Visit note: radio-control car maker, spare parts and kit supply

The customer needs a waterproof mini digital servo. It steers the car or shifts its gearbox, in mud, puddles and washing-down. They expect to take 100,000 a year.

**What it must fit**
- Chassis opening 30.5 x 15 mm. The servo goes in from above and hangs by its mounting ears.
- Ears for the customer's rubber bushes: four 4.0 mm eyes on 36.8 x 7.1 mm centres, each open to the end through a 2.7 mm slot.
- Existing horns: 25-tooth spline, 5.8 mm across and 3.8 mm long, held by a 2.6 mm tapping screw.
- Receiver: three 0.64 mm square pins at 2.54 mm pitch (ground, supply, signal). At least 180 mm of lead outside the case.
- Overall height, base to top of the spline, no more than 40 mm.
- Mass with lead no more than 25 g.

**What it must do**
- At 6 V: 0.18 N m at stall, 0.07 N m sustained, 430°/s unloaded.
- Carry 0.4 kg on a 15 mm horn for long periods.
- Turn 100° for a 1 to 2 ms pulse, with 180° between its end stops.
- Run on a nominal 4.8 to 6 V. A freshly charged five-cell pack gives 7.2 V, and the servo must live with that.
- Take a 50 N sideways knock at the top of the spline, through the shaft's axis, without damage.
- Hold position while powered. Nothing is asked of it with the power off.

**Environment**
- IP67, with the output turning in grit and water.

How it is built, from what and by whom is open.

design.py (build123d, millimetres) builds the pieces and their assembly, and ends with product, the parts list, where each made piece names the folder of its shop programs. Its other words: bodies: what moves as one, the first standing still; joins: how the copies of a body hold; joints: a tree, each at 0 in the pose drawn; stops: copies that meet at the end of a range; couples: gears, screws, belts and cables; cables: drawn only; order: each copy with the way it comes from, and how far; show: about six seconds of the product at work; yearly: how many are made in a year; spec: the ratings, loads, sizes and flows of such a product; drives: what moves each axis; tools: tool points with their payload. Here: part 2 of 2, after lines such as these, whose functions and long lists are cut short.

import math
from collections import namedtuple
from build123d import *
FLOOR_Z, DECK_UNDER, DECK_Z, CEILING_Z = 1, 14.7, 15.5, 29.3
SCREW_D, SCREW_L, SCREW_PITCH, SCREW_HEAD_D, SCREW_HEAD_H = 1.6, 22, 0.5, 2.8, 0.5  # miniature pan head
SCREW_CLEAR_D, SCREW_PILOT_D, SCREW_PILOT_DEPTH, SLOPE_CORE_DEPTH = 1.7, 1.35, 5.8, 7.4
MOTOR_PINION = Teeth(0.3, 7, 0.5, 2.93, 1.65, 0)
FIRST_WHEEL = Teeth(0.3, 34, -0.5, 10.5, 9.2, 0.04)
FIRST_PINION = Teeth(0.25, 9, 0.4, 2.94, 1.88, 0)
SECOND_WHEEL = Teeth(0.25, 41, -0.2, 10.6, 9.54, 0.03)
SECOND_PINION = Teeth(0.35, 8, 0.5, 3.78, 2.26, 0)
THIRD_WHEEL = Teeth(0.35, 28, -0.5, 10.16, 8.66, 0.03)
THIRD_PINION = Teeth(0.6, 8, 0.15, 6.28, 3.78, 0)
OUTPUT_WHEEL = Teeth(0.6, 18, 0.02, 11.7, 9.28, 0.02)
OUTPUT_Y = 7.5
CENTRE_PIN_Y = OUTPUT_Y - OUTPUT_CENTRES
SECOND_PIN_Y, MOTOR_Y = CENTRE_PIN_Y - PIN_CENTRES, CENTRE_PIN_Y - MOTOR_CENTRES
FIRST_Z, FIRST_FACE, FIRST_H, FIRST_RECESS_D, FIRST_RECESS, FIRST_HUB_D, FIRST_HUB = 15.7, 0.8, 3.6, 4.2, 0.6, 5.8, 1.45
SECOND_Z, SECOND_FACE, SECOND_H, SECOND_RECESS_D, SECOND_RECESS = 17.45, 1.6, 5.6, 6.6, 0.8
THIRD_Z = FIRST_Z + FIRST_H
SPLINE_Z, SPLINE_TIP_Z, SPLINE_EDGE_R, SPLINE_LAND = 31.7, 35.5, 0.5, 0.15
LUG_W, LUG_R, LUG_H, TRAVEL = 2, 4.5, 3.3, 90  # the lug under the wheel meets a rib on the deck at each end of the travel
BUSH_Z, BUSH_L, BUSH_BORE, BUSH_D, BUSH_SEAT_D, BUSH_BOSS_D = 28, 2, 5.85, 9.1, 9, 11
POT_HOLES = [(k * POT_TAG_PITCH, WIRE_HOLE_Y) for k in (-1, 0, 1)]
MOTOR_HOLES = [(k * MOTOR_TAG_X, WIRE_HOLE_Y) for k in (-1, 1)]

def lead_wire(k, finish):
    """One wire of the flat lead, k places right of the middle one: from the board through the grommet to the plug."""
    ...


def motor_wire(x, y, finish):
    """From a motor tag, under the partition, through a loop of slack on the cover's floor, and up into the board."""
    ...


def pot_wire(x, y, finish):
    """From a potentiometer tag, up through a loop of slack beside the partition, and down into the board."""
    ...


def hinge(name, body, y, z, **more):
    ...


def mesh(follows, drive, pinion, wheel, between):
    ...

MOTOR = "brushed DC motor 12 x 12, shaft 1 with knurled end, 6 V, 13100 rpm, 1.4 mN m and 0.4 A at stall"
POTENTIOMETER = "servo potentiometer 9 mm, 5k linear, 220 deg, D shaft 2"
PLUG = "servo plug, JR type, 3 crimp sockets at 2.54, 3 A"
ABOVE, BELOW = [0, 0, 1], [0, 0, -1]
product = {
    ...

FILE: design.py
    "pieces": {
        "Middle case": {"folder": "middle_case", "material": "PA6-GF30", "finish": "black plastic"},
        "Top case": {"folder": "top_case", "material": "PA6-GF30", "finish": "black plastic"},
        "Bottom cover": {"folder": "bottom_cover", "material": "PA6-GF30", "finish": "black plastic"},
        "Seam seal": {"folder": "seam_seal", "material": "silicone", "finish": "red rubber"},
        "Label": {"folder": "label", "material": "PET", "finish": "black plastic"},
        "Motor pinion": {"folder": "motor_pinion", "material": "brass C360", "finish": "brass"},
        "First gear": {"folder": "first_gear", "material": "PA6", "finish": "white plastic"},
        "Second gear": {"folder": "second_gear", "material": "acetal (POM)", "finish": "white plastic"},
        "Third gear": {"folder": "third_gear", "material": "PA6-GF30", "finish": "white plastic"},
        "Output gear": {"folder": "output_gear", "material": "acetal (POM)", "finish": "white plastic"},
        "Output bush": {"folder": "output_bush", "material": "sintered bronze", "finish": "bronze"},
        "Insulating pad": {"folder": "insulating_pad", "material": "foam", "finish": "dark grey foam"},
        "Control board": {"folder": "control_board", "material": "FR4", "finish": "green plastic"},
        "Grommet": {"folder": "grommet", "material": "TPU", "finish": "black rubber"},
        "Case screw": {"bought": "thread-forming screw 1.6 x 22 for plastics, miniature pan head 2.8 x 0.5, cross recess PH0", "material": "stainless steel 304", "finish": "steel", "grams": 0.35,
                       "threads": [{"male": True, "d": SCREW_D, "pitch": -SCREW_PITCH, "from": [0, 0, SCREW_PILOT_DEPTH - SCREW_L], "to": [0, 0, -SCREW_L]}]},
        "Centre pin": {"bought": "hardened and ground steel shaft 1 x 14.5, length to 0.05", "material": "bearing steel 100Cr6", "finish": "steel", "grams": 0.09},
        "Second pin": {"bought": "hardened and ground steel shaft 1 x 9, length to 0.05", "material": "bearing steel 100Cr6", "finish": "steel", "grams": 0.06},
        "Shaft seal": {"bought": "ORING 5.5x0.8", "material": "rubber NBR", "finish": "black rubber"},
        "Motor": {"bought": MOTOR, "material": "steel, nickel plated", "finish": "nickel", "grams": 4.3},
        "Motor rotor": {"bought": MOTOR, "material": "steel and copper", "finish": "copper", "grams": 2},
        "Potentiometer": {"bought": POTENTIOMETER, "material": "PBT-GF30", "finish": "dark grey plastic", "grams": 1.5},
        "Potentiometer shaft": {"bought": POTENTIOMETER, "material": "brass", "finish": "brass", "grams": 0.3},
        "Plug": {"bought": PLUG, "material": "PBT-GF30", "finish": "black plastic", "grams": 0.3},
        "Plug contact": {"bought": PLUG, "material": "phosphor bronze", "finish": "gold", "grams": 0.1},
    },
    "bodies": {
        "case": ["Middle case-1"],
        "output": ["Output gear-1", "Potentiometer shaft-1"],
        "third gear": ["Third gear-1"],
        "second gear": ["Second gear-1"],
        "first gear": ["First gear-1"],
        "rotor": ["Motor rotor-1", "Motor pinion-1"],
    },
    "joins": [
        ["Motor-1", "Middle case-1", "glue"],
        ["Potentiometer-1", "Middle case-1", "glue"],
        ["Output bush-1", "Top case-1", "press"],
        ["Motor pinion-1", "Motor rotor-1", "press"],
        ["Potentiometer shaft-1", "Output gear-1", "press"],  # a push fit at the shaft's tip; the flat carries the torque
        ["Grommet-1", "Bottom cover-1", "glue"],  # bedded in sealant
        ["Label-1", "Top case-1", "glue"],
        ["Insulating pad-1", "Potentiometer-1", "glue"],
    ],
    "joints": [
        hinge("output", "output", OUTPUT_Y, BUSH_Z, range=[-TRAVEL, TRAVEL]),
        hinge("third gear", "third gear", CENTRE_PIN_Y, THIRD_Z),
        hinge("second gear", "second gear", SECOND_PIN_Y, SECOND_Z + SECOND_FACE),
        hinge("first gear", "first gear", CENTRE_PIN_Y, FIRST_Z + FIRST_HUB),
        hinge("rotor", "rotor", MOTOR_Y, DECK_UNDER),
    ],
    "stops": [{"joint": "output", "at": at, "between": ["Output gear-1", "Middle case-1"]} for at in (-TRAVEL, TRAVEL)],
    "couples": [
        mesh("third gear", "output", THIRD_PINION, OUTPUT_WHEEL, ["Third gear-1", "Output gear-1"]),
        mesh("second gear", "third gear", SECOND_PINION, THIRD_WHEEL, ["Second gear-1", "Third gear-1"]),
        mesh("first gear", "second gear", FIRST_PINION, SECOND_WHEEL, ["First gear-1", "Second gear-1"]),
        mesh("rotor", "first gear", MOTOR_PINION, FIRST_WHEEL, ["Motor pinion-1", "First gear-1"]),
    ],
    # Stall: 1.4 mN m x 174 x 0.77 (greased), less 8 mN m for seal and potentiometer, = 0.18 N m; 13100 rpm / 174 = 450 deg/s free, and 430 against that drag
    # Rated: 0.07 N m at the spline, net of that drag, takes 0.58 mN m and 0.18 A, which leave 0.5 W in the motor
    "drives": [{"joint": "output", "by": ["Motor-1", "Motor rotor-1"], "rated": 0.07, "peak": 0.18, "speed": 430, "brake": False}],
    "tools": [{"on": "Output gear-1", "at": [0, OUTPUT_Y, SPLINE_TIP_Z], "payload_kg": 0.4}],  # the load acts on the user's 15 mm horn, off the axis
    # Supply rail: 4.8 to 6 V from the receiver (7.2 V from a full five-cell pack), 0.4 A at stall, by the red and brown wires to J1; plug 3 A, wires 1.4 A.
    # Supply measurement: 30k over 10k from the supply rail to ground, with a quarter of its voltage to U1's converter.
    # Logic rail: 3.3 V, 5 mA, from regulator U2 (to 16 V in), for controller U1, the logic of U3 and the potentiometer.
    # Command: a pulse of 1 to 2 ms on the orange wire, through R1 to U1.
    # Motor: bridge U3 (11 V, 1.8 A; of its four input states two drive, one brakes and one coasts), two wires from J2.
    # Potentiometer: three wires from J3, its wiper to U1's converter.
    # There is no holding brake or stop button: the drive stops when the receiver takes away the supply or the pulses.
    # U1's program, which closes the loop, caps the drive at 6 V over the supply voltage (83 % at 7.2 V), brakes the motor short of the stops
    # and cuts a lasting stall, is not part of this design
    "cables": [
        *[lead_wire(k, finish) for k, finish in zip((-1, 0, 1), ("#3a1c18 plastic", "#e01020 plastic", "#ff6410 plastic"))],
        *[motor_wire(*hole, finish) for hole, finish in zip(MOTOR_HOLES, ("red plastic", "black plastic"))],
        *[pot_wire(*hole, finish) for hole, finish in zip(POT_HOLES, ("red plastic", "yellow plastic", "green plastic"))],
    ],
    "order": [
        {"put": ["Middle case-1"]},
        {"group": "motor", "steps": [{"put": ["Motor-1", "Motor rotor-1"]}, {"put": ["Motor pinion-1"], "from": ABOVE, "travel": 5}]},
        {"put": ["@motor"], "from": BELOW, "travel": 20},
        # Motor and potentiometer come with their wires soldered on
        {"put": ["Potentiometer-1", "Potentiometer shaft-1"], "from": BELOW, "travel": 25},
        {"put": ["Centre pin-1", "Second pin-1"], "from": ABOVE, "travel": 8},
        # Grease: 0.15 g of silicone grease with PTFE, NLGI 2, on all teeth, both pins, the hub, the bush and the O-ring
        {"put": ["First gear-1"], "from": ABOVE, "travel": 15},
        {"put": ["Second gear-1"], "from": ABOVE, "travel": 12},
        {"put": ["Third gear-1"], "from": ABOVE, "travel": 12},
        {"put": ["Output gear-1"], "from": ABOVE, "travel": 14},
        {"put": ["Seam seal-1"], "from": ABOVE, "travel": 20},
        {"group": "top", "steps": [{"put": ["Top case-1"]}, {"put": ["Shaft seal-1"], "from": BELOW, "travel": 15}, {"put": ["Output bush-1"], "from": BELOW, "travel": 15}]},
        {"put": ["@top"], "from": ABOVE, "travel": 20},
        {"put": ["Insulating pad-1"], "from": BELOW, "travel": 12},
        # All eight wires are soldered and the board is lacquered outside the case; the board then goes in with the grommet hanging below it
        {"group": "electronics", "steps": [{"put": ["Control board-1"]}, {"put": ["Grommet-1"], "from": BELOW, "travel": 5}]},
        {"put": ["@electronics"], "from": BELOW, "travel": 12},
        # The lead is threaded through the cover, and draws the grommet into its slot as the cover goes on; the plug follows
        {"group": "cover", "steps": [{"put": ["Bottom cover-1"]}, {"put": ["Seam seal-2"], "from": ABOVE, "travel": 5}]},
        {"put": ["@cover"], "from": BELOW, "travel": 8},
        {"put": ["Case screw-1", "Case screw-2"], "from": BELOW, "travel": 25},
        {"put": ["Case screw-3", "Case screw-4"], "from": BELOW, "travel": 25},
        {"put": ["Plug-1", "Plug contact-1", "Plug contact-2", "Plug contact-3"], "from": ABOVE, "travel": 10},
        {"put": ["Label-1"], "from": ABOVE, "travel": 8},
    ],
    "show": [
        {"move": {"output": 50}, "seconds": 0.8},
        {"move": {"output": -50}, "seconds": 1.2},
        {"move": {"output": TRAVEL - 5}, "seconds": 1.4},
        {"move": {"output": 5 - TRAVEL}, "seconds": 1.6},
        {"move": {"output": 0}, "seconds": 1},
    ],
    "spec": {
        "grams": 21, "volts": 6, "watts": 2.4, "ip": 67,
        "loads": [{"joint": "output", "newton_metres": 0.18},  # stall
                  {"on": "Output gear-1", "newtons": 50, "way": [1, 0, 0], "at": [0, OUTPUT_Y, SPLINE_TIP_Z]}],  # a knock on the linkage
    },
}
